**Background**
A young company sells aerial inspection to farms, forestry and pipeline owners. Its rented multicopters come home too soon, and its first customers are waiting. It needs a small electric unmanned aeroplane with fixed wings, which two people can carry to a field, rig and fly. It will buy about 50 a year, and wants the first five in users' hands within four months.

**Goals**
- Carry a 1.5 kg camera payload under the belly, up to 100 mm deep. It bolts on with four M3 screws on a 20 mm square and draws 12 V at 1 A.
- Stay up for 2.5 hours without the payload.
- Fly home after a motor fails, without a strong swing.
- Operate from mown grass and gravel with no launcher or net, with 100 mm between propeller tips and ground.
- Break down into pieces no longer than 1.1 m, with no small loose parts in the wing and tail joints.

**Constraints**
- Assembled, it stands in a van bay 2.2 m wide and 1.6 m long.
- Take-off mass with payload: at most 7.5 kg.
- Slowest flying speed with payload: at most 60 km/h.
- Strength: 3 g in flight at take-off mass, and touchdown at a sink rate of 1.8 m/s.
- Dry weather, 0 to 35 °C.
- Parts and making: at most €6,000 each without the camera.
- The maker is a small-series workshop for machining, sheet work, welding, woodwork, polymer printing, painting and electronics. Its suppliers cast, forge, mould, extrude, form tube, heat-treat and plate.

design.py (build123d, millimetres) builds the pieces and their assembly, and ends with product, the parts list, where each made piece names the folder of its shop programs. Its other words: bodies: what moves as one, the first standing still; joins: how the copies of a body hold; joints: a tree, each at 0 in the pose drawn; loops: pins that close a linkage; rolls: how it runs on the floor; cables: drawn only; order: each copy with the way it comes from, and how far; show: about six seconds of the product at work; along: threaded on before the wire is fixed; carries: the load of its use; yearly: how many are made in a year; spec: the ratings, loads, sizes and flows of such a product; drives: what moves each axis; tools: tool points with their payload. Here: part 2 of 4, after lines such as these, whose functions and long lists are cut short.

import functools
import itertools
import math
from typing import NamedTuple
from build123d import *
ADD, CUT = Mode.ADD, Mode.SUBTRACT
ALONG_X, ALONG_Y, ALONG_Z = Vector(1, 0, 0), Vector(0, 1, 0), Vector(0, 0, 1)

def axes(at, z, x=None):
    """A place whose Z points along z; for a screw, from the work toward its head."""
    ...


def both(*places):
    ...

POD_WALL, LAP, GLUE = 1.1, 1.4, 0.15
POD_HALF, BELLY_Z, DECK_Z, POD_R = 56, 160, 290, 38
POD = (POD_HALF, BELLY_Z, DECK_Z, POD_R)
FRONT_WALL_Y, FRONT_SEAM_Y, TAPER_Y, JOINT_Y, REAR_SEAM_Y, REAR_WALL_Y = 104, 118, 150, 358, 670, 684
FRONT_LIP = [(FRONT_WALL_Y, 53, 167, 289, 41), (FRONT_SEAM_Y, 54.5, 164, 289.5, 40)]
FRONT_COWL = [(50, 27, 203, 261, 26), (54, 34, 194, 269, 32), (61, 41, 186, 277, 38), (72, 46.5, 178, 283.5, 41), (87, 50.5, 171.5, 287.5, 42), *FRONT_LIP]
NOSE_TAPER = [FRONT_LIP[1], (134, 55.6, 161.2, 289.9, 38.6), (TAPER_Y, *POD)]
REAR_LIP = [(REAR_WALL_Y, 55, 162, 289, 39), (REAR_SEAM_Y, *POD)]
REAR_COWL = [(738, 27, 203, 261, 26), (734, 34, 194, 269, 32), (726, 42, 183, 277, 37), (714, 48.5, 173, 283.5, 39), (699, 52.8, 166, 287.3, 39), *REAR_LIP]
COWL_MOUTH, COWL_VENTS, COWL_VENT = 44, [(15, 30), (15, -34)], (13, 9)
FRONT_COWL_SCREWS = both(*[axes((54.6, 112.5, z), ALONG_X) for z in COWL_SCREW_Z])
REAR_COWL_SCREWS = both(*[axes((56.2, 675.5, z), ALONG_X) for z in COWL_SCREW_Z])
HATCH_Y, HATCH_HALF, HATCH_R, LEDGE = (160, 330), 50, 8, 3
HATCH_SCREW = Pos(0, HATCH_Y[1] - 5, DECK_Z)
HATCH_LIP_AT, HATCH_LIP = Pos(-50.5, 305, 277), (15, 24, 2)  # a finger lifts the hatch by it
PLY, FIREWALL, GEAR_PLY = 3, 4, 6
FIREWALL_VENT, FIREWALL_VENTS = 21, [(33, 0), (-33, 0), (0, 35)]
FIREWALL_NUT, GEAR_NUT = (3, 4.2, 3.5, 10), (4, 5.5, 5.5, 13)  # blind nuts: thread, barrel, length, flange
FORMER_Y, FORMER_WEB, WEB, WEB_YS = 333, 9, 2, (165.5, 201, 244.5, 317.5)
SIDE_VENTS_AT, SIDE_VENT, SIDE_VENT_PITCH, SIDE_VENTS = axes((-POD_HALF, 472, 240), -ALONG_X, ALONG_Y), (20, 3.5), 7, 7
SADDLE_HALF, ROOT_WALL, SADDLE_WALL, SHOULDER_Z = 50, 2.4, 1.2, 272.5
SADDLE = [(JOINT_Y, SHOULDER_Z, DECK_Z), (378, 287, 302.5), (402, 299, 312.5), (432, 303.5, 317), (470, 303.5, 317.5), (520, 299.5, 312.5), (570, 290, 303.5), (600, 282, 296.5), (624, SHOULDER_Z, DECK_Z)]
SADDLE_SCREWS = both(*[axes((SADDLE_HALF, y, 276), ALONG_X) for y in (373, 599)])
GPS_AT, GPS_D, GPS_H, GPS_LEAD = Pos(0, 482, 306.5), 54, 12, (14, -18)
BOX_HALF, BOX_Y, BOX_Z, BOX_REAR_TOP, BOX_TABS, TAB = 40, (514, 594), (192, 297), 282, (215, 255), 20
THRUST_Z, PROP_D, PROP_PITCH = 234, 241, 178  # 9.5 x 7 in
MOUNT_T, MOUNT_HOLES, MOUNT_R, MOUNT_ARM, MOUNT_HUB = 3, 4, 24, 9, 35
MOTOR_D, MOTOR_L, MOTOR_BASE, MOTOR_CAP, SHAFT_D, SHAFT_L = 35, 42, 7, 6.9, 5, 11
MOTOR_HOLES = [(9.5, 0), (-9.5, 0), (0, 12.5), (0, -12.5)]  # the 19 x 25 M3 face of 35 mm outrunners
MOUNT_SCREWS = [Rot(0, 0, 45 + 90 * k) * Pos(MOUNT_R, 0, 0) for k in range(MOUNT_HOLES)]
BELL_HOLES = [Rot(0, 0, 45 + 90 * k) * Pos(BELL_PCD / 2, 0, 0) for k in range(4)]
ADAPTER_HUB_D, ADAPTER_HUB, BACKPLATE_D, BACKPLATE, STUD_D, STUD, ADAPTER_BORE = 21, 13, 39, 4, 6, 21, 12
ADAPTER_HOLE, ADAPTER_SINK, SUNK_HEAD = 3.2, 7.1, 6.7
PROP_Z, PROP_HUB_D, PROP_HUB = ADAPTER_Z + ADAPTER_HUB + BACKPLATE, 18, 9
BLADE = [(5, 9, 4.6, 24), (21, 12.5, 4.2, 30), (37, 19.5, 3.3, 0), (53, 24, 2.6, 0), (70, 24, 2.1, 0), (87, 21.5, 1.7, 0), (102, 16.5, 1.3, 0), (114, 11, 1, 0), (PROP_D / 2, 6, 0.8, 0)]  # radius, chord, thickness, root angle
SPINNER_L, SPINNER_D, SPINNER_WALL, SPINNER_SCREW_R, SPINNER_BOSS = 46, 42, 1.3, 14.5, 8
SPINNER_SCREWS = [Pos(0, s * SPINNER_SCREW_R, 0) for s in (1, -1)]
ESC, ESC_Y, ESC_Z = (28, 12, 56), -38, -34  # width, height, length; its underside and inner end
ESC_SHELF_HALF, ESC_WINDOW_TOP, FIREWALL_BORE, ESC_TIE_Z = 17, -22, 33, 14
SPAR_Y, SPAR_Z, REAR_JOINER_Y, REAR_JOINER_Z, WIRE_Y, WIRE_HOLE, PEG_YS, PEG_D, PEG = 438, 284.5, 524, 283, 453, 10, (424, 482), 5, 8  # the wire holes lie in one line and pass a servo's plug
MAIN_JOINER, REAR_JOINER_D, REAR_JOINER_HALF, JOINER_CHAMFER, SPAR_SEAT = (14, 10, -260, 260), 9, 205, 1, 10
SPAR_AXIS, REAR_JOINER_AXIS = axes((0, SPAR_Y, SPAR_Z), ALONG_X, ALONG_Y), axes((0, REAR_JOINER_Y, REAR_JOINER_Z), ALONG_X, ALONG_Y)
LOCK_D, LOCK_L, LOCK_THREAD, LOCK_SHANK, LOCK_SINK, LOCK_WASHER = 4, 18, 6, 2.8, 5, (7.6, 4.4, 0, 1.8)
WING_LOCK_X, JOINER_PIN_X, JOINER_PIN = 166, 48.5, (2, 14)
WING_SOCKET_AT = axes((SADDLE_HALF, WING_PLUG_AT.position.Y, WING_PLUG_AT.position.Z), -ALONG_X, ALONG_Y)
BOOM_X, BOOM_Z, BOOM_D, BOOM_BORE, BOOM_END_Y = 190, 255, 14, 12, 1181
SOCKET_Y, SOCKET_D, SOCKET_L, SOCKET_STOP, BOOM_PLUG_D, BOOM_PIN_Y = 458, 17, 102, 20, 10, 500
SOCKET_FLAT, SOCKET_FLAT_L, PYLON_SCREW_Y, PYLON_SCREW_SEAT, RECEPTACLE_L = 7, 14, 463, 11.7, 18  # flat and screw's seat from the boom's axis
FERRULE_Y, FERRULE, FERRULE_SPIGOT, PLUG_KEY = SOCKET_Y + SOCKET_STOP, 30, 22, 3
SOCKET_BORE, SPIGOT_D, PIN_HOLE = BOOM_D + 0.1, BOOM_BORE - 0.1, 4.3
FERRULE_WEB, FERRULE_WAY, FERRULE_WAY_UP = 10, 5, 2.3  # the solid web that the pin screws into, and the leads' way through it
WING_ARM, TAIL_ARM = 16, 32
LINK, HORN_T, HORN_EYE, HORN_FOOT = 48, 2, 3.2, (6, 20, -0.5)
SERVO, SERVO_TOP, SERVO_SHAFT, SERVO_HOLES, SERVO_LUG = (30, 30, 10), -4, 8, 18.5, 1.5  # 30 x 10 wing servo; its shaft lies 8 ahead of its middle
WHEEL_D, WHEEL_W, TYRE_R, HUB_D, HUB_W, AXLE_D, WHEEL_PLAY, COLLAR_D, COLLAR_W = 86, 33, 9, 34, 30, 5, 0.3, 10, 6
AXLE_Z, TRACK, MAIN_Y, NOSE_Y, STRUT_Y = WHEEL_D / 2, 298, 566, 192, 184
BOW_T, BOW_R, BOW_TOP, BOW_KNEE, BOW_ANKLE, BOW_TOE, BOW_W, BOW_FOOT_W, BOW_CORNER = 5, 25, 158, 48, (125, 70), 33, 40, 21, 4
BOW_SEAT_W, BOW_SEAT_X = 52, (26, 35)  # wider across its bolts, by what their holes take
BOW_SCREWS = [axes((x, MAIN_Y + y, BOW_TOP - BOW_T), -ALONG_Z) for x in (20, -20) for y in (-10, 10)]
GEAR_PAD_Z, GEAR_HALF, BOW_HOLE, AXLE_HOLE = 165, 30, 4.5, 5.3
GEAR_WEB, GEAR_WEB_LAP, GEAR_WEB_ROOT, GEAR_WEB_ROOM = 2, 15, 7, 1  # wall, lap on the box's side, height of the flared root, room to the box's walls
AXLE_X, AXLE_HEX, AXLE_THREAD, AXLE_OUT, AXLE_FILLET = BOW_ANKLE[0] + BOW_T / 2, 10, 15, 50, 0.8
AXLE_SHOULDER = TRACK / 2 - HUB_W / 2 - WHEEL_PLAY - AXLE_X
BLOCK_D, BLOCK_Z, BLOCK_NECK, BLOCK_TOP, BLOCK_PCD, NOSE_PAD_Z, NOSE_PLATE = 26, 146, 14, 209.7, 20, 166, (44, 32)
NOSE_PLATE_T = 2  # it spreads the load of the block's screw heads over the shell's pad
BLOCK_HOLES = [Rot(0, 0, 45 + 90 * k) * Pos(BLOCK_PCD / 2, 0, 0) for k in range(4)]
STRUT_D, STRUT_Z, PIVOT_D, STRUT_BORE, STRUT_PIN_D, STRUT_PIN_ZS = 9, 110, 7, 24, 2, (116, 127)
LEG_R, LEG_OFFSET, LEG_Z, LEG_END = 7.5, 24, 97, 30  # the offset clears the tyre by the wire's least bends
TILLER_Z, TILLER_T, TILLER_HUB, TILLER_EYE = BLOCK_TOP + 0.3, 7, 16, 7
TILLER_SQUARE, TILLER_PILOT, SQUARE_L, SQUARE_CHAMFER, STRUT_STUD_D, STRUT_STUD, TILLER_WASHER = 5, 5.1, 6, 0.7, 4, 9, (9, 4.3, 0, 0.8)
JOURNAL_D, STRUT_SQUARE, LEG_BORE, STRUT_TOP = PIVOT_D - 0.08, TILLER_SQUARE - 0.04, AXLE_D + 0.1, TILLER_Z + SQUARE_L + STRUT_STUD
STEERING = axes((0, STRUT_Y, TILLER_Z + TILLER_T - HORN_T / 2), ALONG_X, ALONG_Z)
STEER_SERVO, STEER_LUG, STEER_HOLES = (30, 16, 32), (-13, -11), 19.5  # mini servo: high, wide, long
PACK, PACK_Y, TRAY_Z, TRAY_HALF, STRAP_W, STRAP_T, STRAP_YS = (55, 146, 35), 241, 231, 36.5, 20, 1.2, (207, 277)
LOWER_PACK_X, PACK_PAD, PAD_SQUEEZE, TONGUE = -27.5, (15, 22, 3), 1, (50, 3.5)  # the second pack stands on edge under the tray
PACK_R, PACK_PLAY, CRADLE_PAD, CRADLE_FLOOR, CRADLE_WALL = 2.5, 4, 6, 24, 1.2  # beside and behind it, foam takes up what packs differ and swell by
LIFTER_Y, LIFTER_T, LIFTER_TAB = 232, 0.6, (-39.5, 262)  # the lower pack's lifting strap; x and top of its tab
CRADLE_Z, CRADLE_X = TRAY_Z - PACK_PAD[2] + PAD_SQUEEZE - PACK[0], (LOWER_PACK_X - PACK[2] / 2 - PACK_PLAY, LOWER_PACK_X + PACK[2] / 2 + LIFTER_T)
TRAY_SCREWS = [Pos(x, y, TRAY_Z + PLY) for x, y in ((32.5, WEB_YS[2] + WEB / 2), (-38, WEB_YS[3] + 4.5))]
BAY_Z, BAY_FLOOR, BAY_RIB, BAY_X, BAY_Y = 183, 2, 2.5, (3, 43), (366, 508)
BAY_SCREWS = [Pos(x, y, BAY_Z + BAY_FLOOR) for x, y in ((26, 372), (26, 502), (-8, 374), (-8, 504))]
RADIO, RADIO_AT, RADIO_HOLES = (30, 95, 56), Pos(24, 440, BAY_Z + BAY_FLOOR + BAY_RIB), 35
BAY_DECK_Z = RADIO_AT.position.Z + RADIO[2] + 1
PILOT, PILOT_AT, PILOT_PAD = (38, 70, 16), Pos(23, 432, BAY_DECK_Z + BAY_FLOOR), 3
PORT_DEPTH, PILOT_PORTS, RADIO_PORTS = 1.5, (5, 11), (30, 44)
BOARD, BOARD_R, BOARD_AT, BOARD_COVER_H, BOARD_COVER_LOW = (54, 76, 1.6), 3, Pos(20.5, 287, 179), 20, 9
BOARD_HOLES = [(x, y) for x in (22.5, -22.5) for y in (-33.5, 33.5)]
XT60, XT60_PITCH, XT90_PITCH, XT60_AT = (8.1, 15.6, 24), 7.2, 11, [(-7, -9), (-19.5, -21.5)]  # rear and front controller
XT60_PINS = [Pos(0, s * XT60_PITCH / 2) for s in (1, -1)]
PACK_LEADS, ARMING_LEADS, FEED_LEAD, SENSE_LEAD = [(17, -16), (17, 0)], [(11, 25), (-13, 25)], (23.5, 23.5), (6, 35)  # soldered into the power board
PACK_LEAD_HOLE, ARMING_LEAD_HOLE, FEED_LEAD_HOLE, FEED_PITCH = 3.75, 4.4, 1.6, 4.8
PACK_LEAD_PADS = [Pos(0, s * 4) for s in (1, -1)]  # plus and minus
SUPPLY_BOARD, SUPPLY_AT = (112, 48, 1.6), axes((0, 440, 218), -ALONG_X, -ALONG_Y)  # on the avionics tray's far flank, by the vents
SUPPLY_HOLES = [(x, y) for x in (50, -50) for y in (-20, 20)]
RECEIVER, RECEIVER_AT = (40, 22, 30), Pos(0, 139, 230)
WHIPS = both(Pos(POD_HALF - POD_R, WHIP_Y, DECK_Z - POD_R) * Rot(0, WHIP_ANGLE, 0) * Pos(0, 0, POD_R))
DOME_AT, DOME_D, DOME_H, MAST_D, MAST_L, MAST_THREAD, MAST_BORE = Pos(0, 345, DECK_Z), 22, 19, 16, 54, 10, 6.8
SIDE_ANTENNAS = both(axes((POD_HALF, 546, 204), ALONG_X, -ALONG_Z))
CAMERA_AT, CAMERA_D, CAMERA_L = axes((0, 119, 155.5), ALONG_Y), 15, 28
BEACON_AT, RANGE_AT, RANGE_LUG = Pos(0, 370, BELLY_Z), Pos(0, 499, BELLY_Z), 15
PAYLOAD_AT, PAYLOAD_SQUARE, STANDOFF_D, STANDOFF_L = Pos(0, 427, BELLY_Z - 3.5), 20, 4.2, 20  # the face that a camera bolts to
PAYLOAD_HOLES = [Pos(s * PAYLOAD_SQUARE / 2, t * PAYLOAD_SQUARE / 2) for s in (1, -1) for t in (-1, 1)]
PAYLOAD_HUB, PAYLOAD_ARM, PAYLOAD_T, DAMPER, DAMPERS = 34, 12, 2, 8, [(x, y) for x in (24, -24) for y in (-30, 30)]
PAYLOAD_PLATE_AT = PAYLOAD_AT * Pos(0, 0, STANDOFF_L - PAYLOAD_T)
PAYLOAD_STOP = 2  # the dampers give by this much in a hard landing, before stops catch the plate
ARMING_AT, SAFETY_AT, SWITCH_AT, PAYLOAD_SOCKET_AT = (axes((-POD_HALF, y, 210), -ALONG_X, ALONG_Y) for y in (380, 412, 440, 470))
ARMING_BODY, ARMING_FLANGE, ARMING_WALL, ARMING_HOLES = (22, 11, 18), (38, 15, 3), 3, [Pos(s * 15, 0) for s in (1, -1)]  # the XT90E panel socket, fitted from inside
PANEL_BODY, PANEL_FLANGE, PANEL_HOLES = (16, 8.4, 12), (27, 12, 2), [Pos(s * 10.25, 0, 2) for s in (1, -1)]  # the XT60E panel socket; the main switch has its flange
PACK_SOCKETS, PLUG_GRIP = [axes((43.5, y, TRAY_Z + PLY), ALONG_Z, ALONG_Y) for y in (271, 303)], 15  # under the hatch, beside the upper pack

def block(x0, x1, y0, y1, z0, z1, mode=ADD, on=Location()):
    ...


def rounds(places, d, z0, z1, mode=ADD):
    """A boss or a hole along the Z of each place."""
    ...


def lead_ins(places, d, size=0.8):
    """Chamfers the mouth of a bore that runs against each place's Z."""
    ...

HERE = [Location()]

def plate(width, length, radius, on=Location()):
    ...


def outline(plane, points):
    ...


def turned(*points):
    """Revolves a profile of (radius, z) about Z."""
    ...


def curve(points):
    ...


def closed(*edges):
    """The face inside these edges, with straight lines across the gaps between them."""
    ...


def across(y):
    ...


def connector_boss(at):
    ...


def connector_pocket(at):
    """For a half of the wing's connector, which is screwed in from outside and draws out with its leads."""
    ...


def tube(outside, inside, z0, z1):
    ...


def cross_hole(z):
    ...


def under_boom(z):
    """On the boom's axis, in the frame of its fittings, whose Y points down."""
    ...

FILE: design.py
def make_boom_socket():
    r, bore, plug = SOCKET_D / 2, SOCKET_BORE / 2, BOOM_PLUG_D / 2
    with BuildPart() as socket:
        turned((plug, 0), (r - 0.4, 0), (r, 0.4), (r, SOCKET_L), (bore + 0.5, SOCKET_L), (bore, SOCKET_L - 0.5), (bore, SOCKET_STOP), (plug, SOCKET_STOP))
        block(-r, r, -r, -SOCKET_FLAT, 0, SOCKET_FLAT_L, CUT)
        rounds([under_boom(BOOM_PIN_Y - SOCKET_Y)], PIN_HOLE, 0, r + 1, CUT)
        rounds([under_boom(PYLON_SCREW_Y - SOCKET_Y)], 3, 0, r + 1, CUT)
    return socket.part


FERRULE_WEB_Z = [BOOM_PIN_Y - FERRULE_Y + s * FERRULE_WEB / 2 for s in (-1, 1)]
FERRULE_HOLE, FERRULE_WAY_AT = under_boom(BOOM_PIN_Y - FERRULE_Y) * Pos(0, 0, BOOM_D / 2), axes((0, -FERRULE_WAY_UP, FERRULE_WEB_Z[0]), -ALONG_Z)


def make_boom_ferrule():
    """Bonded into the boom's front end. A keyway clocks the plug. The pin screws into a solid web and draws it against the socket's bore; the leads pass above its tip."""
    r, spigot, bore, end, (front, back) = BOOM_D / 2, SPIGOT_D / 2, BOOM_PLUG_D / 2, FERRULE + FERRULE_SPIGOT, FERRULE_WEB_Z
    with BuildPart() as ferrule:
        turned((0, front), (bore, front), (bore, 0), (r - 0.5, 0), (r, 0.5), (r, FERRULE), (spigot, FERRULE), (spigot, end - 0.3), (spigot - 0.3, end), (bore, end), (bore, back), (0, back))
        rounds([FERRULE_WAY_AT], FERRULE_WAY, -FERRULE_WEB, 0, CUT)
        rounds([FERRULE_HOLE], LOCK_D, -r - FERRULE_WAY_UP, 1, CUT)
        lead_ins([FERRULE_HOLE], LOCK_D, (LOCK_SINK - LOCK_D) / 2)
        with BuildSketch(Plane.XZ):
            SlotCenterToCenter(2 * PLUG_KEY, PLUG_KEY, rotation=90)
        extrude(amount=r + 1, mode=CUT)
    return ferrule.part


# ================================================================ Pod
def pod_section(y, half, z0, z1, r, wall=0):
    with BuildSketch(across(y)) as section, Locations((0, (z0 + z1) / 2)):
        RectangleRounded(2 * (half - wall), z1 - z0 - 2 * wall, r - wall)
    return section.sketch


def pod_length(y0, y1, wall=0, mode=ADD):
    extrude(pod_section(y0, *POD, wall), y1 - y0, dir=ALONG_Y, mode=mode)


def cowl(rows, screws):
    """Open round the spinner, with four cooling vents; it slips over the shell's lip."""
    inward, inner = math.copysign(1, rows[-1][0] - rows[0][0]), []
    for k, (y, *row) in enumerate(rows):
        a, b = rows[max(k - 1, 0)], rows[min(k + 1, len(rows) - 1)]
        wall = POD_WALL * (math.hypot(1, (b[2] - a[2]) / (b[0] - a[0])) if k else 0.5)
        inner.append(pod_section(y + inward * (POD_WALL if k == 0 else 0.1 * (b is rows[k])), *row, wall))
    mouth = axes((0, rows[0][0], THRUST_Z), ALONG_Y * inward)
    with BuildPart() as shell:
        loft([pod_section(*row) for row in rows])
        rounds(screws, 7, -1, 0)
        loft(inner, mode=CUT)
        rounds([mouth], COWL_MOUTH, -1, 4, CUT)
        with BuildSketch(across(rows[0][0])), Locations(*[(s * x, THRUST_Z + z) for x, z in COWL_VENTS for s in (1, -1)]):
            SlotOverall(*COWL_VENT)
        extrude(amount=16, both=True, mode=CUT)
        rounds(screws, 2.5, -4, 1, CUT)
    return shell.part


def make_front_cowl():
    return cowl(FRONT_COWL, FRONT_COWL_SCREWS)


def make_rear_cowl():
    return cowl(REAR_COWL, REAR_COWL_SCREWS)


def cowl_bosses(screws, y0, y1):
    """They take the cowl's screws, and the firewall seats on their ends."""
    for screw in screws:
        x, _, z = screw.position
        block(x - math.copysign(7.5, x), 1.1 * x, y0, y1, z - 3.5, z + 3.5, CUT)


def hatch_bounds(grow, mode=ADD):
    """Its long sides slope, so that they meet the pod's shoulders nearly square."""
    y0, y1 = HATCH_Y
    rows = [plate(2 * (HATCH_HALF + grow + z - SHOULDER_Z), y1 - y0 + 2 * grow, HATCH_R + grow, Pos(0, (y0 + y1) / 2, z)) for z in (SHOULDER_Z - 8, DECK_Z + 2)]
    loft(rows, ruled=True, mode=mode)


def hatch_layer(grow, outer, inner):
    """The part of the deck within the hatch's bounds that lies between two depths."""
    with BuildPart() as layer:
        pod_length(HATCH_Y[0] - 9, HATCH_Y[1] + 9, outer)
        pod_length(HATCH_Y[0] - 9, HATCH_Y[1] + 9, inner, CUT)
        hatch_bounds(grow, Mode.INTERSECT)
    return layer.part


STEER_SERVO_AT = STEERING * Pos(SERVO_TOP, -LINK, 0) * Rot(90, 0, 0) * Pos(0, 0, -SERVO_SHAFT)
STEER_LUG_HOLES = [axes((STEER_LUG[1], y, z), ALONG_X) for y in (-5.5, 5.5) for z in (-STEER_HOLES, STEER_HOLES)]
STEER_SCREWS = [STEER_SERVO_AT * hole for hole in STEER_LUG_HOLES]
BOARD_SCREWS = [BOARD_AT * Pos(x, y, BOARD[2] + 1.5) for x, y in BOARD_HOLES]
STRUT_AXIS = Pos(0, STRUT_Y, 0)


TRAY_INSERTS = [screw * Pos(0, 0, -PLY) for screw in TRAY_SCREWS]
PACK_SOCKET_SCREWS = [at * hole for at in PACK_SOCKETS for hole in PANEL_HOLES]


def cradle():
    """Four webs across the front shell carry the nose leg, the steering servo, the lower pack and the battery tray"""
    front, nose, middle, stop = WEB_YS
    outer, inner = CRADLE_X
    seat, rib, ledge = STEER_SCREWS[0].position.Z + STEER_LUG[0] - STEER_LUG[1], HATCH_HALF - LEDGE + 0.5, TRAY_SCREWS[0].position.X - 4.5
    way = lambda top: [(10, 169), (32, 169), (46, 187), (46, top), (10, top)]
    window = lambda y, points: extrude(outline(across(y), points), WEB, dir=ALONG_Y, mode=CUT)
    with BuildPart() as webs:
        for y, top in zip(WEB_YS, (TRAY_Z + PLY + 6, seat, DECK_Z, TRAY_Z)):
            block(-60, inner - 1.5 if y == stop else 60, y, y + WEB, 150, top)
        block(-NOSE_PLATE[0] / 2, NOSE_PLATE[0] / 2, front, nose, 150, NOSE_PAD_Z)
        block(inner, inner + CRADLE_WALL, nose, middle + WEB, 150, seat)
        block(outer - CRADLE_WALL, outer, nose, middle + WEB, 183, seat + 6)
        for y0, y1 in ((nose, nose + 6.5), (middle - 4, middle + WEB)):
            block(inner, 9, y0, y1, seat - 11, seat)
        block(outer, inner, nose, stop, CRADLE_Z, DECK_Z, CUT)
        block(LOWER_PACK_X - WEB / 2, LOWER_PACK_X + WEB / 2, front, stop, 150, CRADLE_Z)
        block(LOWER_PACK_X - CRADLE_FLOOR / 2, LOWER_PACK_X + CRADLE_FLOOR / 2, nose, stop, CRADLE_Z - CRADLE_WALL, CRADLE_Z)
        block(outer, inner, LIFTER_Y - STRAP_W / 2 - 2, LIFTER_Y + STRAP_W / 2 + 2, CRADLE_Z - CRADLE_WALL, CRADLE_Z, CUT)
        block(-TONGUE[0] / 2 - 0.5, TONGUE[0] / 2 + 0.5, front, front + WEB, TRAY_Z, TRAY_Z + PLY + 0.3, CUT)
        for y, top in ((front, 216), (nose, seat - 9), (middle, seat - 9)):  # for cables and cooling air
            window(y, way(top))
        window(middle, [(inner, seat), (rib, seat), (rib, seat + 8), (ledge, TRAY_Z - 6), (ledge, TRAY_Z), (rib, TRAY_Z), (rib, DECK_Z), (inner, DECK_Z)])
        extrude(plate(20, 36, 8, Location(across(front)) * Pos(LOWER_PACK_X, 202)), -WEB, mode=CUT)
        block(LOWER_PACK_X - 4.5, 0, stop, stop + WEB, 190, DECK_Z, CUT)
        rounds(TRAY_INSERTS, 8.8, -8, 0)
    return webs.part


def socket_shelf():
    """On two gussets; the packs' sockets slide into its notches with their leads"""
    (x, first, z), last, reach = PACK_SOCKETS[0].position, PACK_SOCKETS[1].position.Y, PANEL_FLANGE[0] / 2
    edge = x - PANEL_FLANGE[1] / 2
    with BuildPart() as shelf:
        block(edge, 60, first - reach, last + reach, z - 6, z)
        for y in (first - reach, last + reach - WEB):
            extrude(outline(across(y), [(edge, z - 6), (60, z - 6), (60, z - 34)]), WEB, dir=ALONG_Y)
        for at in PACK_SOCKETS:
            block(-PANEL_BODY[0] / 2 - 0.2, PANEL_BODY[0] / 2 + 0.2, -PANEL_BODY[1] / 2 - 0.2, PANEL_FLANGE[1], -7, 1, CUT, at)
        rounds(PACK_SOCKET_SCREWS, 1.7, -7.3, 0, CUT)
    return shelf.part


def make_front_shell():
    deep, shelf = LAP + POD_WALL, RECEIVER_AT.position.Z
    with BuildPart() as shell:
        loft([pod_section(*row, LAP + 0.15) for row in FRONT_LIP])
        loft([pod_section(*row) for row in NOSE_TAPER])
        pod_length(TAPER_Y, JOINT_Y)
        for y, d, rise in ((134, CAMERA_D + 4, 0), (148, CAMERA_D + 3.5, 0.3), (160, 13, 3), (169, 4, 6.5)):  # the camera's chin fairing
            with BuildSketch(across(y)), Locations((0, CAMERA_AT.position.Z + rise)):
                Circle(d / 2)
        loft()
        with BuildPart(mode=CUT):  # the room inside, less its ledges, shelf and bosses
            extrude(pod_section(*FRONT_LIP[0], deep), FRONT_SEAM_Y + 2 - FRONT_WALL_Y, dir=ALONG_Y)
            loft([pod_section(max(y, FRONT_SEAM_Y + 2), *row, POD_WALL) for y, *row in NOSE_TAPER])
            pod_length(TAPER_Y, JOINT_Y, POD_WALL)
            add(hatch_layer(2.8, -1, deep), mode=CUT)
            rounds([HATCH_SCREW], 9, -7.5, 0, CUT)
            cowl_bosses(FRONT_COWL_SCREWS, FRONT_WALL_Y + FIREWALL, FRONT_SEAM_Y + 3)
            block(-60, 60, 126, 152, shelf - 1.5, shelf, CUT)
            rounds([CAMERA_AT], CAMERA_D + 3, 14, CAMERA_L + 2, CUT)
            add(cradle(), mode=CUT)
            add(socket_shelf(), mode=CUT)
            rounds([BOARD_AT * Pos(x, y) for x, y in BOARD_HOLES], 7, -25, 0, CUT)
        add(hatch_layer(0.4, -1, POD_WALL), mode=CUT)
        with BuildPart(mode=CUT):
            hatch_bounds(-LEDGE)
            rounds([HATCH_SCREW], 9, -POD_R, 20, CUT)
        block(-11, 11, HATCH_Y[0] - 7, HATCH_Y[0] + 6, DECK_Z - 6, DECK_Z - POD_WALL, CUT)
        rounds([HATCH_SCREW], 4, -8, 0, CUT)
        rounds(FRONT_COWL_SCREWS, 1.7, -8, 0, CUT)
        rounds([CAMERA_AT], CAMERA_D + 0.2, -5, CAMERA_L, CUT)
        rounds([axes(CAMERA_AT.position + ALONG_Y * (CAMERA_L - 4), (0, 1, 1))], 6, 0, 18, CUT)
        rounds([STRUT_AXIS], BLOCK_NECK + 0.3, 150, 170, CUT)
        rounds([STRUT_AXIS * hole for hole in BLOCK_HOLES], 3.4, 150, 170, CUT)
        rounds(TRAY_INSERTS, 4, -6.5, 0, CUT)
        rounds(BOARD_SCREWS, 2.2, -10.2, 0, CUT)
        rounds(STEER_SCREWS, 1.7, -10.5, 0, CUT)
        rounds(WHIPS, 6.2, -6, 1, CUT)
        rounds([DOME_AT], 8.4, -3, 1, CUT)
    return shell.part


def make_battery_hatch():
    """A tongue in front, so that the wind can't lift it, one screw at the back, and a lip on its right shoulder."""
    with BuildPart() as hatch:
        add(hatch_layer(0, 0, POD_WALL))
        block(-10, 10, HATCH_Y[0] + 1, HATCH_Y[0] + 12, DECK_Z - 3, DECK_Z - 0.5)
        block(-10, 10, HATCH_Y[0] - 5, HATCH_Y[0] + 1, DECK_Z - 3, DECK_Z - POD_WALL - 0.2)
        with BuildPart():
            extrude(plate(*HATCH_LIP[:2], 4, HATCH_LIP_AT), HATCH_LIP[2])
            pod_length(*HATCH_Y, POD_WALL / 2, CUT)
        rounds([HATCH_SCREW], 3.4, -2, 1, CUT)
    return hatch.part


def saddle_row(y):
    """Edge and crown at y, on a smooth curve through the rows."""
    k = min(max(i for i, row in enumerate(SADDLE) if row[0] <= max(y, JOINT_Y)), len(SADDLE) - 2)
    slope = lambda i, c: ((b := SADDLE[min(i + 1, len(SADDLE) - 1)])[c] - (a := SADDLE[max(i - 1, 0)])[c]) / (b[0] - a[0])
    h = SADDLE[k + 1][0] - SADDLE[k][0]
    t = (y - SADDLE[k][0]) / h
    return [(1 - t) ** 2 * ((1 + 2 * t) * SADDLE[k][c] + t * h * slope(k, c)) + t * t * ((3 - 2 * t) * SADDLE[k + 1][c] + (t - 1) * h * slope(k + 1, c)) for c in (1, 2)]


SADDLE_YS = [JOINT_Y + 0.2 + (SADDLE[-1][0] - JOINT_Y - 0.4) * k / 20 for k in range(21)]


def saddle_arch(y, wall):
    """The pod's shoulders, squeezed between the saddle's edge and crown."""
    (edge, crown), r, flat = saddle_row(y), POD_R - wall, POD_HALF - POD_R
    half = flat + math.sqrt(r**2 - (SHOULDER_Z - DECK_Z + POD_R) ** 2)
    rise = lambda x: DECK_Z - POD_R + math.sqrt(r**2 - max(abs(x) - flat, 0) ** 2) - SHOULDER_Z
    return [(x := half * math.sin(k * math.pi / 24) / math.sin(math.pi / 3), y, edge + rise(x) * (crown - edge) / (DECK_Z - SHOULDER_Z)) for k in range(-8, 9)]


def make_saddle():
    with BuildPart() as saddle:
        loft([closed(curve(saddle_arch(y, 0)), curve(saddle_arch(y, SADDLE_WALL)[::-1])) for y in SADDLE_YS])
        with BuildPart():  # four tabs and the cup for the satellite receiver, ending inside the skin
            for screw in SADDLE_SCREWS:
                x, y, z = screw.position
                block(math.copysign(40.8, x), math.copysign(SADDLE_HALF - ROOT_WALL - 0.1, x), y - 3.8, y + 3.8, z - 4, z + 30)
            rounds([GPS_AT], GPS_D + 3, -1.2, 30)
            arches = [saddle_arch(y, SADDLE_WALL / 2) for y in SADDLE_YS]
            loft([closed(curve(a), Edge.make_line((*a[-1][:2], 260), (*a[0][:2], 260))) for a in arches], mode=Mode.INTERSECT)
        rounds([GPS_AT], GPS_D + 0.4, 0, 30, CUT)
        rounds([GPS_AT * Pos(*GPS_LEAD)], 9, -3, 1, CUT)
        rounds(SADDLE_SCREWS, 2.2, -11, -ROOT_WALL, CUT)
    return saddle.part


RANGE_SCREWS = [RANGE_AT * axes((s * RANGE_LUG, 0, -2), -ALONG_Z) for s in (1, -1)]
ARMING_SCREWS, SWITCH_SCREWS = [ARMING_AT * hole for hole in ARMING_HOLES], [SWITCH_AT * hole for hole in PANEL_HOLES]
DAMPER_INSERTS = [PAYLOAD_PLATE_AT * Pos(x, y, -DAMPER) for x, y in DAMPERS]


def gear_web(s):
    """Rises from the belly along the gear plate's edge, and laps the inside of the centre box's side, where it is bonded; its top leads the box in"""
    edge, face, floor, top = GEAR_HALF + 2 * GLUE, BOX_HALF - PLY - GLUE, GEAR_PAD_Z + GEAR_PLY, BOX_Z[0] + GEAR_WEB_LAP
    inside = [(face - GEAR_WEB, top), (face - GEAR_WEB, floor + GEAR_WEB_ROOT), (edge, floor), (edge, GEAR_PAD_Z), (GEAR_HALF - 1, GEAR_PAD_Z), (GEAR_HALF - 1, 150)]
    outside = [(face, 150), (face, top - GEAR_WEB), (face - GEAR_WEB / 2, top)]
    y0, y1 = BOX_Y[0] + PLY + GEAR_WEB_ROOM, BOX_Y[1] - PLY - GEAR_WEB_ROOM
    extrude(outline(across(y0), [(s * x, z) for x, z in inside + outside]), y1 - y0, dir=ALONG_Y, mode=CUT)

def make_rear_shell():
    deep, end, inner = LAP + POD_WALL, SADDLE[-1][0], SADDLE_HALF - ROOT_WALL
    ys = [JOINT_Y, *SADDLE_YS[1:-1], end]
    root_wall = closed(curve([(0, y, saddle_row(y)[0] - 0.15) for y in ys]), Edge.make_line((0, end, 265), (0, JOINT_Y, 265)))
    with BuildPart() as shell:
        pod_length(JOINT_Y - 8, JOINT_Y, POD_WALL + GLUE)
        pod_length(JOINT_Y, REAR_SEAM_Y)
        loft([pod_section(*row, LAP + 0.15) for row in REAR_LIP])
        block(-60, 60, JOINT_Y - 9, end, SHOULDER_Z - 0.6, 300, CUT)
        extrude(root_wall, SADDLE_HALF, both=True)
        block(-GEAR_HALF, GEAR_HALF, MAIN_Y - BOW_SEAT_W / 2 - 1, MAIN_Y + BOW_SEAT_W / 2 + 1, BOW_TOP, GEAR_PAD_Z)
        with BuildPart(mode=CUT):  # the room inside, less its root walls, pads and bosses
            pod_length(JOINT_Y - 9, JOINT_Y + 2, deep)
            pod_length(JOINT_Y + 2, REAR_SEAM_Y - 2, POD_WALL)
            extrude(pod_section(*REAR_LIP[0], deep), REAR_WALL_Y - REAR_SEAM_Y + 2, dir=-ALONG_Y)
            block(-inner, inner, JOINT_Y - 9, end, 250, 330)
            for s in (1, -1):
                block(s * inner, s * 60, JOINT_Y, end, 266, 330, CUT)
            block(-60, 60, end, end + 3, DECK_Z - 9, DECK_Z, CUT)
            cowl_bosses(REAR_COWL_SCREWS, REAR_SEAM_Y - 3, REAR_WALL_Y - FIREWALL)
            for s in (1, -1):  # bearings of the joiners
                rounds([SPAR_AXIS], MAIN_JOINER[0] + 7, s * (inner - 3), s * SADDLE_HALF, CUT)
                rounds([REAR_JOINER_AXIS], REAR_JOINER_D + 8, s * (BOX_HALF + GLUE), s * SADDLE_HALF, CUT)
            for at in both(WING_SOCKET_AT):
                connector_boss(at)
            block(-GEAR_HALF, GEAR_HALF, MAIN_Y - BOW_SEAT_W / 2 - 1, MAIN_Y + BOW_SEAT_W / 2 + 1, 150, GEAR_PAD_Z, CUT)
            block(-GEAR_HALF, GEAR_HALF, BOX_Y[0], BOX_Y[0] + 5, 150, GEAR_PAD_Z, CUT)
            for s in (1, -1):
                gear_web(s)
            for (x, y), boss in zip(DAMPERS, DAMPER_INSERTS):  # two webs lead the payload's weight from the dampers into the sides
                web = math.copysign(PAYLOAD_ARM / 2 + 1.5, y)
                block(-4.5, 4.5, -y, web, -10, 0, CUT, boss)  # half of a bar from web to web
                block(-4.5, 4.5, math.copysign(4.5, -y), math.copysign(9.5, -y), 0, DAMPER - PAYLOAD_STOP, CUT, boss)
                block(-x, math.copysign(40, x), web, web + math.copysign(WEB, y), -10, DAMPER + PAYLOAD_T, CUT, boss)
            rounds(BAY_SCREWS, 6.6, -30, -BAY_FLOOR, CUT)
            rounds(RANGE_SCREWS, 7, -11, 0, CUT)
            rounds([PAYLOAD_SOCKET_AT], BOOM_PLUG_D + 3, -12, 0, CUT)
            extrude(plate(ARMING_FLANGE[0] + 2, ARMING_FLANGE[1] + 4, 4, ARMING_AT), -ARMING_WALL, mode=CUT)
            extrude(plate(PANEL_FLANGE[0] + 2, PANEL_FLANGE[1] + 2, 4, SWITCH_AT), -6, mode=CUT)
        rounds([PAYLOAD_SOCKET_AT], BOOM_PLUG_D + 0.1, -15, 1, CUT)
        rounds([PAYLOAD_AT * hole for hole in PAYLOAD_HOLES], STANDOFF_D + 3, 0, 8, CUT)
        rounds(DAMPER_INSERTS, 4, -4.6, 0, CUT)
        for axis, d in ((SPAR_AXIS, MAIN_JOINER[0]), (REAR_JOINER_AXIS, REAR_JOINER_D)):
            rounds([axis], d + 0.25, -60, 60, CUT)
            lead_ins(both(axis * Pos(0, 0, SADDLE_HALF)), d + 0.25)
        pin, reach = JOINER_PIN[0] / 2, JOINER_PIN[1] / 2 + 0.3
        block(-reach, reach, -pin - 0.1, pin + 0.1, JOINER_PIN_X - pin, SADDLE_HALF + 1, CUT, REAR_JOINER_AXIS)
        for at in both(WING_SOCKET_AT):
            connector_pocket(at)
        rounds(SADDLE_SCREWS, 3.2, -ROOT_WALL - 1, 0, CUT)
        rounds(REAR_COWL_SCREWS, 1.7, -8, 0, CUT)
        rounds(BOW_SCREWS, BOW_HOLE, -15, 0, CUT)
        rounds(BAY_SCREWS + RANGE_SCREWS, 2.2, -11.2, 0, CUT)
        rounds([BEACON_AT, RANGE_AT], 6.2, -1, 3, CUT)
        rounds(SIDE_ANTENNAS, 6.4, -3, 1, CUT)
        for at, (w, h, _) in ((ARMING_AT, ARMING_BODY), (SWITCH_AT, PANEL_BODY)):
            block(-w / 2 - 0.2, w / 2 + 0.2, -h / 2 - 0.2, h / 2 + 0.2, -7, 1, CUT, at)
        rounds(ARMING_SCREWS, 3.4, -ARMING_WALL - 1, 1, CUT)
        rounds(SWITCH_SCREWS, 1.7, -7.3, 0, CUT)
        rounds([SAFETY_AT], 8.2, -3, 1, CUT)
        with BuildSketch(Plane(SIDE_VENTS_AT)), GridLocations(SIDE_VENT_PITCH, 1, SIDE_VENTS, 1):  # for the heat of data link and converters, and for the buzzer, sheltered by the wing
            SlotOverall(*SIDE_VENT, rotation=90)
        extrude(amount=-3, mode=CUT)
    return shell.part


# ---------------------------------------------------------------- Plywood frame, each piece drawn flat
def frame_outline(row, wall):
    half, z0, z1, r = row
    return plate(2 * (half - wall), z1 - z0 - 2 * wall, r - wall, Pos(0, (z0 + z1) / 2))


def firewall(row):
    """About the motor's axis: a cooling bore and three vents, four blind nuts, and a window for the controller on its shelf."""
    with BuildPart() as wall:
        extrude(Pos(0, -THRUST_Z) * frame_outline(row[1:], LAP + POD_WALL + GLUE), FIREWALL)
        rounds(HERE, FIREWALL_BORE, 0, FIREWALL, CUT)
        rounds(MOUNT_SCREWS, FIREWALL_NUT[1] + GLUE, 0, FIREWALL, CUT)
        block(-ESC_SHELF_HALF - 0.1, ESC_SHELF_HALF + 0.1, ESC_Y - PLY, ESC_WINDOW_TOP - 1, 0, FIREWALL, CUT)
        rounds([Pos(*at) for at in FIREWALL_VENTS], FIREWALL_VENT, 0, FIREWALL, CUT)
    return wall.part


def make_front_firewall():
    return firewall(FRONT_LIP[0])


def make_rear_firewall():
    return firewall(REAR_LIP[0])


def make_controller_shelf():
    """Its shoulders bear on the firewall's back; Y runs out of the pod."""
    with BuildPart() as shelf:
        block(-ESC_SHELF_HALF, ESC_SHELF_HALF, ESC_Z, ESC_Z + ESC[2], 0, PLY)
        block(-ESC_SHELF_HALF - 5, ESC_SHELF_HALF + 5, ESC_Z, -FIREWALL, 0, PLY)
        for s in (1, -1):
            block(s * ESC[0] / 2, s * (ESC[0] / 2 + 3), ESC_TIE_Z - 3, ESC_TIE_Z + 3, 0, PLY, CUT)
    return shelf.part


def make_former():
    with BuildPart() as former:
        extrude(frame_outline(POD, POD_WALL + GLUE), PLY)
        extrude(frame_outline(POD, POD_WALL + FORMER_WEB), PLY, mode=CUT)
    return former.part


def make_nose_plate():
    with BuildPart() as doubler:
        extrude(plate(*NOSE_PLATE, 4), NOSE_PLATE_T)
        rounds(HERE, BLOCK_NECK + 0.2, 0, NOSE_PLATE_T, CUT)
        rounds(BLOCK_HOLES, 3.2, 0, NOSE_PLATE_T, CUT)
    return doubler.part


def make_box_side():
    """X aft, Y up; the rear joiner passes through it."""
    (y0, y1), (z0, z1) = BOX_Y, BOX_Z
    with BuildPart() as side:
        extrude(outline(Plane.XY, [(y0, z0), (y1, z0), (y1, BOX_REAR_TOP), (y0 + 22, z1), (y0, z1)]), PLY)
        for z in BOX_TABS:
            for y in (y0, y1 - PLY):
                block(y, y + PLY, z - TAB / 2 - 0.1, z + TAB / 2 + 0.1, 0, PLY, CUT)
        rounds([Pos(REAR_JOINER_Y, REAR_JOINER_Z)], REAR_JOINER_D + 0.25, 0, PLY, CUT)
    return side.part


def make_box_wall():
    """Tabbed into both sides and the gear plate; cooling air and cables pass through its window."""
    half, foot = BOX_HALF - PLY, GEAR_PAD_Z + GEAR_PLY
    edge = [(GEAR_HALF, foot), (half, BOX_Z[0]), (half, 275)]
    with BuildPart() as wall:
        extrude(outline(Plane.XY, [*edge, *((-x, z) for x, z in edge[::-1])]), PLY)
        for z in BOX_TABS:
            block(-BOX_HALF, BOX_HALF, z - TAB / 2, z + TAB / 2, 0, PLY)
        block(-TAB / 2, TAB / 2, GEAR_PAD_Z, foot, 0, PLY)
        extrude(plate(44, 76, 12, Pos(0, 222)), PLY, mode=CUT)
    return wall.part


def make_gear_plate():
    with BuildPart() as floor:
        block(-GEAR_HALF, GEAR_HALF, *BOX_Y, 0, GEAR_PLY)
        for y in (BOX_Y[0], BOX_Y[1] - PLY):
            block(-TAB / 2 - 0.1, TAB / 2 + 0.1, y, y + PLY, 0, GEAR_PLY, CUT)
        rounds([Pos(screw.position.X, screw.position.Y) for screw in BOW_SCREWS], GEAR_NUT[1] + GLUE, 0, GEAR_PLY, CUT)
    return floor.part


def make_battery_tray():
    """A tongue in front and two screws; it lifts out with the upper pack strapped to it, and frees the lower pack and the power board."""
    holes, end = [Pos(screw.position.X, screw.position.Y - PACK_Y) for screw in TRAY_SCREWS], PACK[1] / 2
    with BuildPart() as tray:
        extrude(plate(2 * TRAY_HALF, PACK[1], 2), PLY)
        block(-TONGUE[0] / 2, TONGUE[0] / 2, -end - TONGUE[1], -end, 0, PLY)
        extrude(plate(16, 22, 4.5, holes[1] * Pos(3.5, -6.5)), PLY)
        for y in STRAP_YS:
            for s in (1, -1):
                block(s * PACK[0] / 2, s * (PACK[0] / 2 + 3), y - PACK_Y - STRAP_W / 2 - 1, y - PACK_Y + STRAP_W / 2 + 1, 0, PLY, CUT)
        with BuildSketch(), GridLocations(1, 14, 1, 9):
            SlotOverall(40, 7)
        extrude(amount=PLY, mode=CUT)
        rounds(holes, 3.4, 0, PLY, CUT)
    return tray.part


def make_pack_pad():
    """Under the tray: squeezed by a third, it keeps the lower pack in its cradle."""
    with BuildPart() as pad:
        extrude(plate(*PACK_PAD[:2], 2), PACK_PAD[2])
    return pad.part


def make_cradle_pad():
    """Squeezed by a third; it gives way to a pack that is 2.5 thicker or longer."""
    with BuildPart() as pad:
        extrude(plate(*PACK_PAD[:2], 2), CRADLE_PAD)
    return pad.part


RADIO_SCREWS = [RADIO_AT * axes((0, s * RADIO_HOLES, -BAY_FLOOR - BAY_RIB), -ALONG_Z) for s in (1, -1)]
SUPPLY_SCREWS = [SUPPLY_AT * Pos(x, y, SUPPLY_BOARD[2]) for x, y in SUPPLY_HOLES]


def make_avionics_tray():
    """A floor for the data link, a deck above it for the autopilot, and bosses and a rib on its flank for the supply board"""
    (x0, x1), radio_y, top, reach = BAY_X, RADIO_AT.position.Y, BAY_Z + BAY_FLOOR, RADIO[1] / 2 + 0.5
    with BuildPart() as tray:
        block(x0, x1, *BAY_Y, BAY_Z, top)
        for screw in BAY_SCREWS[2:]:
            block(-4, x0 - screw.position.X, -4, 4, -BAY_FLOOR, 0, ADD, screw)
        block(x0, x1, radio_y - reach - 4, radio_y + reach + 4, BAY_DECK_Z, BAY_DECK_Z + BAY_FLOOR)
        for x in (x0, x1 - 3):
            block(x, x + 3, *BAY_Y, top, top + BAY_RIB)
            for s in (1, -1):
                block(x, x + 3, radio_y + s * reach, radio_y + s * (reach + 4), top, BAY_DECK_Z)
        rounds(SUPPLY_SCREWS, 6.6, -10.1, -SUPPLY_BOARD[2])
        block(SUPPLY_AT.position.X, x0 + 3, radio_y - 1.5, radio_y + 1.5, BAY_Z, BAY_DECK_Z + BAY_FLOOR)
        for screw in RADIO_SCREWS:
            block(-12, 12, -4, 4, 0, BAY_FLOOR + BAY_RIB, ADD, Pos(screw.position))
        extrude(plate(24, 52, 6, Pos(RADIO_AT.position.X, radio_y, BAY_Z)), BAY_FLOOR, mode=CUT)
        for s in (1, -1):
            extrude(plate(22, 24, 6, PILOT_AT * Pos(0, s * 16)), -BAY_FLOOR, mode=CUT)
        rounds(BAY_SCREWS, 3.2, -3, 0, CUT)
        rounds(RADIO_SCREWS, 3.4, -6, 0, CUT)
        rounds(SUPPLY_SCREWS, 2.2, -11, 0, CUT)
    return tray.part


def make_autopilot_pad():
    with BuildPart() as pad:
        extrude(plate(PILOT[0], PILOT[1], 3), PILOT_PAD)
    return pad.part


def make_power_board():
    with BuildPart() as board:
        extrude(plate(*BOARD[:2], BOARD_R), BOARD[2])
        rounds([Pos(*hole) for hole in BOARD_HOLES], 3.2, 0, BOARD[2], CUT)
        rounds([Pos(*at) * pin for at in XT60_AT for pin in XT60_PINS], 4.5, 0, BOARD[2], CUT)
        rounds([Pos(*at) * pad for at in PACK_LEADS for pad in PACK_LEAD_PADS], PACK_LEAD_HOLE, 0, BOARD[2], CUT)
        rounds([Pos(*at) for at in ARMING_LEADS], ARMING_LEAD_HOLE, 0, BOARD[2], CUT)
        rounds([Pos(*FEED_LEAD) * Pos(0, s * FEED_PITCH / 2) for s in (1, -1)], FEED_LEAD_HOLE, 0, BOARD[2], CUT)
    return board.part


def make_supply_board():
    with BuildPart() as board:
        extrude(plate(*SUPPLY_BOARD[:2], BOARD_R), SUPPLY_BOARD[2])
        rounds([Pos(*hole) for hole in SUPPLY_HOLES], 3.2, 0, SUPPLY_BOARD[2], CUT)
    return board.part


def make_board_cover():
    """Stands on the board's corners. The leads pass through its roof, and air through its ends; its far half is low, so that the plugs stand free"""
    holes, (w, l, t), top, low = [Pos(*hole) for hole in BOARD_HOLES], BOARD, BOARD_COVER_H, BOARD_COVER_LOW
    with BuildPart() as cover:
        extrude(plate(w + 3, l + 3, BOARD_R + 2, Pos(0, 0, t)), top - t)
        with BuildPart(mode=CUT):
            extrude(plate(w + 1, l + 1, BOARD_R + 1, Pos(0, 0, t)), top - t - 1)
            block(-w, 1, -l, l, low - 1, top, CUT)
        rounds(holes, 8.2, t, top)
        block(-w, 0, -l, l, low, top, CUT)
        rounds(holes, 6.2, t + 1.5, top, CUT)
        rounds(holes, 3.2, t, top, CUT)
        for at, size in (*((at, (XT60[0] + 1.5, XT60[1] + 1.5)) for at in XT60_AT), *((at, (6.5, 14)) for at in PACK_LEADS), (FEED_LEAD, (5.5, 8))):
            extrude(plate(*size, 1.5, Pos(*at, t + 2)), top, mode=CUT)
        rounds([Pos(*at) for at in ARMING_LEADS], 7.5, t + 2, top, CUT)
        with BuildSketch(Plane.XZ), Locations((SENSE_LEAD[0], 11)), GridLocations(5, 1, 3, 1, align=Align.MIN):
            SlotOverall(11, 3, rotation=90)
        extrude(amount=l, both=True, mode=CUT)
    return cover.part


def make_payload_plate():
    """Rests on four dampers inside the belly, which would catch it. Four tapped standoffs reach down through the skin, on a square of 20"""
    with BuildPart() as mount:
        with BuildSketch():
            RectangleRounded(PAYLOAD_HUB, PAYLOAD_HUB, 3)
            for x, y in DAMPERS[:2]:
                SlotCenterPoint((0, 0), (x, y), PAYLOAD_ARM)
            with Locations(*DAMPERS):
                Circle(1.7, mode=CUT)
            with Locations(*PAYLOAD_HOLES):
                Circle(STANDOFF_D / 2, mode=CUT)
        extrude(amount=PAYLOAD_T)
    return mount.part


def make_antenna_mast():
    """Screws onto the dome's stud from inside the deck, and guides its cable down."""
    r, bore = MAST_D / 2, MAST_BORE / 2
    with BuildPart() as mast:
        turned((4, 0), (r - 0.5, 0), (r, -0.5), (r, 0.5 - MAST_L), (r - 0.5, -MAST_L), (bore, -MAST_L), (bore, -MAST_THREAD), (4, -MAST_THREAD))
    return mast.part


# ================================================================ Propeller drives
def make_motor_mount():
    with BuildPart() as mount:
        with BuildSketch() as cross:
            Circle(MOUNT_HUB / 2)
            for angle in (45, -45):
                SlotCenterToCenter(2 * MOUNT_R, MOUNT_ARM, rotation=angle)
            fillet([v for v in cross.vertices() if abs(math.hypot(v.X, v.Y) - MOUNT_HUB / 2) < 0.01 and abs(v.Y) > 1], 2)
            Circle(5, mode=CUT)
            with Locations(*MOTOR_HOLES, *MOUNT_SCREWS):
                Circle(1.7, mode=CUT)
        extrude(amount=MOUNT_T)
    return mount.part


ADAPTER_HOLES = [hole * Pos(0, 0, ADAPTER_HUB + BACKPLATE) for hole in BELL_HOLES]


def make_prop_adapter():
    """Hub, the spinner's backplate and the M6 stud in one. The shaft centres it, and four screws, which the propeller's hub shuts in, bolt it to the bell."""
    hub, disc, stud, face = ADAPTER_HUB_D / 2, BACKPLATE_D / 2, STUD_D / 2, ADAPTER_HUB + BACKPLATE
    with BuildPart() as adapter:
        turned((SHAFT_D / 2, 0), (hub - 0.5, 0), (hub, 0.5), (hub, ADAPTER_HUB), (disc, ADAPTER_HUB), (disc, face), (stud, face), (stud, face + STUD - 0.7), (stud - 0.7, face + STUD),
               (0, face + STUD), (0, ADAPTER_BORE), (SHAFT_D / 2, ADAPTER_BORE))
        rounds(ADAPTER_HOLES, ADAPTER_HOLE, -face, 0, CUT)
        lead_ins(ADAPTER_HOLES, ADAPTER_HOLE, (ADAPTER_SINK - ADAPTER_HOLE) / 2)
        rounds(SPINNER_SCREWS, 2.5, ADAPTER_HUB, face, CUT)
    return adapter.part


def spinner_profile(wall):
    r, tip = SPINNER_D / 2 - wall, SPINNER_L - BACKPLATE - 1.6 * wall
    with BuildSketch(Plane.XZ) as profile:
        with BuildLine():
            Polyline((0, tip), (0, -BACKPLATE), (r, -BACKPLATE), (r, 0))
            Bezier((r, 0), (r, 0.42 * tip), (0.45 * r, tip), (0, tip))
        make_face()
    return profile.sketch


def make_spinner():
    """Its skirt covers the backplate; the blades pass through two slots."""
    with BuildPart() as spinner:
        revolve(spinner_profile(0), Axis.Z)
        with BuildPart(mode=CUT):
            revolve(spinner_profile(SPINNER_WALL), Axis.Z)
            rounds(SPINNER_SCREWS, 7.4, 0, SPINNER_L, CUT)
        rounds(SPINNER_SCREWS, 2.8, 0, SPINNER_BOSS, CUT)
        rounds(SPINNER_SCREWS, 5, SPINNER_BOSS, SPINNER_L, CUT)
        extrude(plate(15, 2 * (PROP_HUB + 1.2), 3, axes((0, 0, 0), ALONG_X, ALONG_Y)), SPINNER_D, both=True, mode=CUT)
    return spinner.part


# ================================================================ Landing gear
def bow_line():
    """The middle of the plate, from toe to toe."""
    half = [(BOW_KNEE, BOW_TOP - BOW_T / 2), BOW_ANKLE, (BOW_ANKLE[0], BOW_TOE)]
    return [*((-x, z) for x, z in half[::-1]), *half]


def bow_bends():
    """Knee and ankle: the angle of each, and how far from the corner it begins."""
    lean = math.atan2(BOW_TOP - BOW_T / 2 - BOW_ANKLE[1], BOW_ANKLE[0] - BOW_KNEE)
    return [(angle, (BOW_R + BOW_T / 2) * math.tan(angle / 2)) for angle in (lean, math.pi / 2 - lean)]


def bow_seat():
    """Half an edge of its wide middle."""
    return [(BOW_SEAT_X[0], BOW_SEAT_W / 2), (BOW_SEAT_X[1], BOW_W / 2)]


def make_main_bow():
    """Its legs taper between the bends."""
    (lean, knee), (_, ankle) = bow_bends()
    leg = math.dist(*bow_line()[3:5])
    with BuildPart() as bow:
        with BuildSketch(Plane.XZ):
            with BuildLine():
                FilletPolyline(*bow_line(), radius=BOW_R + BOW_T / 2)
                offset(amount=BOW_T / 2, kind=Kind.INTERSECTION, side=Side.BOTH)
            make_face()
        extrude(amount=BOW_W / 2, both=True)
        block(-200, 200, -30, 30, 0, BOW_TOE, CUT)
        slope = Plane((BOW_KNEE, 0, BOW_TOP - BOW_T / 2), x_dir=(math.cos(lean), 0, -math.sin(lean)), z_dir=(math.sin(lean), 0, math.cos(lean)))
        with BuildPart(mode=CUT):
            extrude(outline(slope, [(knee, BOW_W / 2), (leg - ankle, BOW_FOOT_W / 2), (leg + 50, BOW_FOOT_W / 2), (leg + 50, BOW_W), (knee, BOW_W)]), 40, both=True)
            mirror(about=Plane.XZ)
            mirror(about=Plane.YZ)
        seat = [*bow_seat(), *((x, -y) for x, y in bow_seat()[::-1])]
        extrude(outline(Plane.XY.offset(BOW_TOP - BOW_T), [*seat, *((-x, -y) for x, y in seat)]), BOW_T, dir=ALONG_Z)
        chamfer([edge for edge in bow.edges().group_by(Axis.Z)[0] if edge.length < BOW_T + 1], BOW_CORNER)
        rounds([Pos(0, -MAIN_Y, 0) * screw for screw in BOW_SCREWS], BOW_HOLE, -BOW_T, 0, CUT)
        rounds([axes((0, 0, AXLE_Z), ALONG_X)], AXLE_HOLE, -AXLE_X, AXLE_X, CUT)
    return bow.part


def make_main_axle():
    """From hexagon bar: an M5 stud through the bow, and the wheel's journal with a fillet at its shoulder."""
    r = AXLE_D / 2
    with BuildPart() as axle:
        turned((0, -AXLE_THREAD), (r - 0.6, -AXLE_THREAD), (r, 0.6 - AXLE_THREAD), (r, AXLE_OUT - 0.5), (r - 0.5, AXLE_OUT), (0, AXLE_OUT))
        with BuildSketch():
            RegularPolygon(AXLE_HEX / 2, 6, major_radius=False)
        extrude(amount=AXLE_SHOULDER)
        fillet(axle.edges().filter_by(GeomType.CIRCLE).filter_by_position(Axis.Z, AXLE_SHOULDER - 0.1, AXLE_SHOULDER + 0.1), AXLE_FILLET)
    return axle.part


def make_nose_block():
    r, neck, bore = BLOCK_D / 2, BLOCK_NECK / 2, PIVOT_D / 2
    with BuildPart() as bearing:
        turned((bore, BLOCK_Z), (r - 1, BLOCK_Z), (r, BLOCK_Z + 1), (r, BELLY_Z), (neck, BELLY_Z), (neck, BLOCK_TOP - 0.6), (neck - 0.6, BLOCK_TOP), (bore, BLOCK_TOP))
        rounds(BLOCK_HOLES, 3, BLOCK_Z, BELLY_Z, CUT)
    return bearing.part


STRUT_PINS = [cross_hole(z) for z in STRUT_PIN_ZS]


def make_nose_strut():
    """It turns in the nose block, and the wire leg is pinned into its foot. A lock nut clamps the tiller on the square at its head."""
    r, pivot, stud, neck, top = STRUT_D / 2, JOURNAL_D / 2, STRUT_STUD_D / 2, TILLER_Z + SQUARE_L, STRUT_TOP
    with BuildPart() as strut:
        turned((0, STRUT_Z + STRUT_BORE), (LEG_BORE / 2, STRUT_Z + STRUT_BORE), (LEG_BORE / 2, STRUT_Z), (r - 0.4, STRUT_Z), (r, STRUT_Z + 0.4), (r, BLOCK_Z), (pivot, BLOCK_Z),
               (pivot, neck - SQUARE_CHAMFER), (pivot - SQUARE_CHAMFER, neck), (stud, neck), (stud, top - 0.5), (stud - 0.5, top), (0, top))
        rounds(STRUT_PINS, STRUT_PIN_D, -r, r, CUT)
        with BuildSketch(Plane.XY.offset(TILLER_Z)):
            Circle(r)
            Rectangle(STRUT_SQUARE, STRUT_SQUARE, mode=CUT)
        extrude(amount=SQUARE_L, mode=CUT)
    return strut.part


def leg_line():
    """Down out of the strut, across the tyre, down beside it with a little trail, and through the wheel."""
    return [(0, STRUT_Y, STRUT_Z + STRUT_BORE), (0, STRUT_Y, LEG_Z), (-LEG_OFFSET, STRUT_Y, LEG_Z), (-LEG_OFFSET, NOSE_Y, AXLE_Z), (LEG_END, NOSE_Y, AXLE_Z)]


def make_nose_leg():
    with BuildPart() as leg:
        with BuildLine():
            FilletPolyline(*leg_line(), radius=LEG_R)
        with BuildSketch(Plane(leg_line()[0])):
            Circle(AXLE_D / 2)
        sweep()
        rounds([STRUT_AXIS * pin for pin in STRUT_PINS], STRUT_PIN_D, -AXLE_D, AXLE_D, CUT)
    return leg.part


def make_tiller():
    with BuildPart() as tiller:
        with BuildSketch():
            slant = math.degrees(math.acos((TILLER_HUB - TILLER_EYE) / 2 / WING_ARM))
            with BuildLine():
                hub = CenterArc((0, 0), TILLER_HUB / 2, slant, 360 - 2 * slant)
                eye = CenterArc((WING_ARM, 0), TILLER_EYE / 2, -slant, 2 * slant)
                Line(hub @ 1, eye @ 0)
                Line(eye @ 1, hub @ 0)
            make_face()
            Circle(TILLER_PILOT / 2, mode=CUT)
            Rectangle(TILLER_SQUARE, TILLER_SQUARE, mode=CUT)
            with Locations((WING_ARM, 0)):
                Circle(1, mode=CUT)
        extrude(amount=TILLER_T)
    return tiller.part


# ================================================================ Bought parts, to their catalogue sizes
@functools.cache
def make_screw(kind, d, length):
    """Socket cap, button head or tapping screw: its head stands on z = 0."""
    head, high, crown = {"cap": ({2: 3.8, 2.5: 4.5, 3: 5.5, 4: 7}.get(d), d, 0.9), "button": (1.9 * d, 0.55 * d, 0.45), "tapping": (1.9 * d, 0.83 * d, 0.66)}[kind]
    tip, point = (0.8 * d, 0.1 * d) if kind == "tapping" else (0.12 * d, 0.38 * d)
    with BuildPart() as screw:
        turned((0, -length), (point, -length), (d / 2, tip - length), (d / 2, 0), (head / 2, 0), (head / 2, high * (0.9 if kind == "cap" else 0.35)), (crown * head / 2, high), (0, high))
        with BuildSketch(Plane.XY.offset(high)):
            RegularPolygon(0.36 * d, 6)
        extrude(amount=-0.55 * high, mode=CUT)
    return screw.part


def make_captive_screw():
    """Its shank is thinner than the thread's core."""
    with BuildPart() as screw:
        add(make_screw("cap", LOCK_D, LOCK_L))
        add(tube(LOCK_D + 1, LOCK_SHANK, LOCK_THREAD - LOCK_L, 0), mode=CUT)
    return screw.part


def make_sunk_screw(d, length):
    """The top of its head lies on z = 0."""
    with BuildPart() as screw:
        turned((0, -length), (0.4 * d, -length), (d / 2, 0.1 * d - length), (d / 2, (d - SUNK_HEAD) / 2), (SUNK_HEAD / 2, 0), (0, 0))
        with BuildSketch():
            RegularPolygon(0.36 * d, 6)
        extrude(amount=-1.1, mode=CUT)
    return screw.part


@functools.cache
def make_set_screw(length):
    with BuildPart() as screw:
        turned((0, -length), (1.15, -length), (1.5, 0.36 - length), (1.5, 0), (0, 0))
        with BuildSketch():
            RegularPolygon(0.75, 6, major_radius=False)
        extrude(amount=-1.2, mode=CUT)
    return screw.part


@functools.cache
def make_nut(d, flats, hexagon, high):
    with BuildPart() as nut:
        with BuildSketch():
            RegularPolygon(flats / 2, 6, major_radius=False)
        extrude(amount=hexagon)
        rounds(HERE, 0.85 * flats, 0, high)
        rounds(HERE, d, 0, high, CUT)
    return nut.part


def make_spring_pin(d, length):
    """As fitted: free, it is 0.35 larger than its hole."""
    with BuildPart() as pin:
        add(tube(d + 0.04, 0.6 * d, -length / 2, length / 2))
        block(0, d, -0.1, 0.1, -length, length, CUT)
    return pin.part


def make_blind_nut(d, barrel, length, flange):
    """The four prongs that bite into the plywood are left off"""
    with BuildPart() as nut:
        turned((d / 2, 1), (flange / 2, 1), (flange / 2, 0), (barrel / 2, 0), (barrel / 2, -length), (d / 2, -length))
    return nut.part


def make_motor_stator():
    with BuildPart() as stator:
        rounds(HERE, MOTOR_D, 0, MOTOR_BASE)
        rounds(HERE, MOTOR_D - 7, MOTOR_BASE, MOTOR_L - 7)
        rounds(HERE, SHAFT_D + 0.1, 0, MOTOR_L, CUT)
        rounds([Pos(*hole) for hole in MOTOR_HOLES], 3, 0, 6, CUT)
    return stator.part


def make_motor_rotor():
    r, bell = MOTOR_D / 2, MOTOR_D / 2 - 3
    with BuildPart() as rotor:
        turned((0, 0.5), (SHAFT_D / 2, 0.5), (SHAFT_D / 2, MOTOR_L - MOTOR_CAP), (bell, MOTOR_L - MOTOR_CAP), (bell, MOTOR_BASE + 0.5), (r, MOTOR_BASE + 0.5), (r, MOTOR_L - 4), (r - 5, MOTOR_L),
               (SHAFT_D / 2, MOTOR_L), (SHAFT_D / 2, MOTOR_L + SHAFT_L), (0, MOTOR_L + SHAFT_L))
        rounds([Rot(0, 0, 45 * k) * Pos(12.3, 0) for k in range(8)], 4, MOTOR_L - 8, MOTOR_L, CUT)
        rounds(BELL_HOLES, 3, MOTOR_L - 8, MOTOR_L, CUT)
    return rotor.part


def blade_section(r, chord, thick, root):
    sides = [curve([(0, s * chord * k / 6, s * thick / 2 * (1 - k * k / 12)) for k in range(-3, 4)]) for s in (1, -1)]
    return Pos(r, 0, PROP_HUB / 2) * Rot(root or math.degrees(math.atan(PROP_PITCH / (2 * math.pi * r))), 0, 0) * closed(*sides)


def make_propeller(hand):
    with BuildPart() as propeller:
        rounds(HERE, PROP_HUB_D, 0, PROP_HUB)
        for turn in (0, 180):
            loft([Rot(0, 0, turn) * blade_section(*row) for row in BLADE])
        rounds(HERE, STUD_D + 0.1, 0, PROP_HUB, CUT)
        if hand < 0:
            mirror(about=Plane.XZ, mode=Mode.REPLACE)
    return propeller.part


def make_case(width, length, high, radius=3, sockets=()):
    """A boxed unit that stands on z = 0. Sockets: x, z, width, and the end (1 or -1 along y) that each is in."""
    with BuildPart() as case:
        extrude(plate(width, length, radius), high)
        chamfer(case.edges().group_by(Axis.Z)[-1], 1)
        for x, z, wide, end in sockets:
            block(x - wide / 2, x + wide / 2, end * length / 2, end * (length / 2 - PORT_DEPTH), z - 2, z + 2, CUT)
    return case.part


def make_battery():
    with BuildPart() as pack:
        block(-PACK[0] / 2, PACK[0] / 2, -PACK[1] / 2, PACK[1] / 2, 0, PACK[2])
        fillet(pack.edges().filter_by(Axis.Y), PACK_R)
    return pack.part


def make_power_plug():
    """An XT60 board socket and the plug that is pulled out of it, as one piece"""
    with BuildPart() as plug:
        add(make_case(*XT60, 1.5))
        rounds(XT60_PINS, 4.2, -3, 0)
    return plug.part
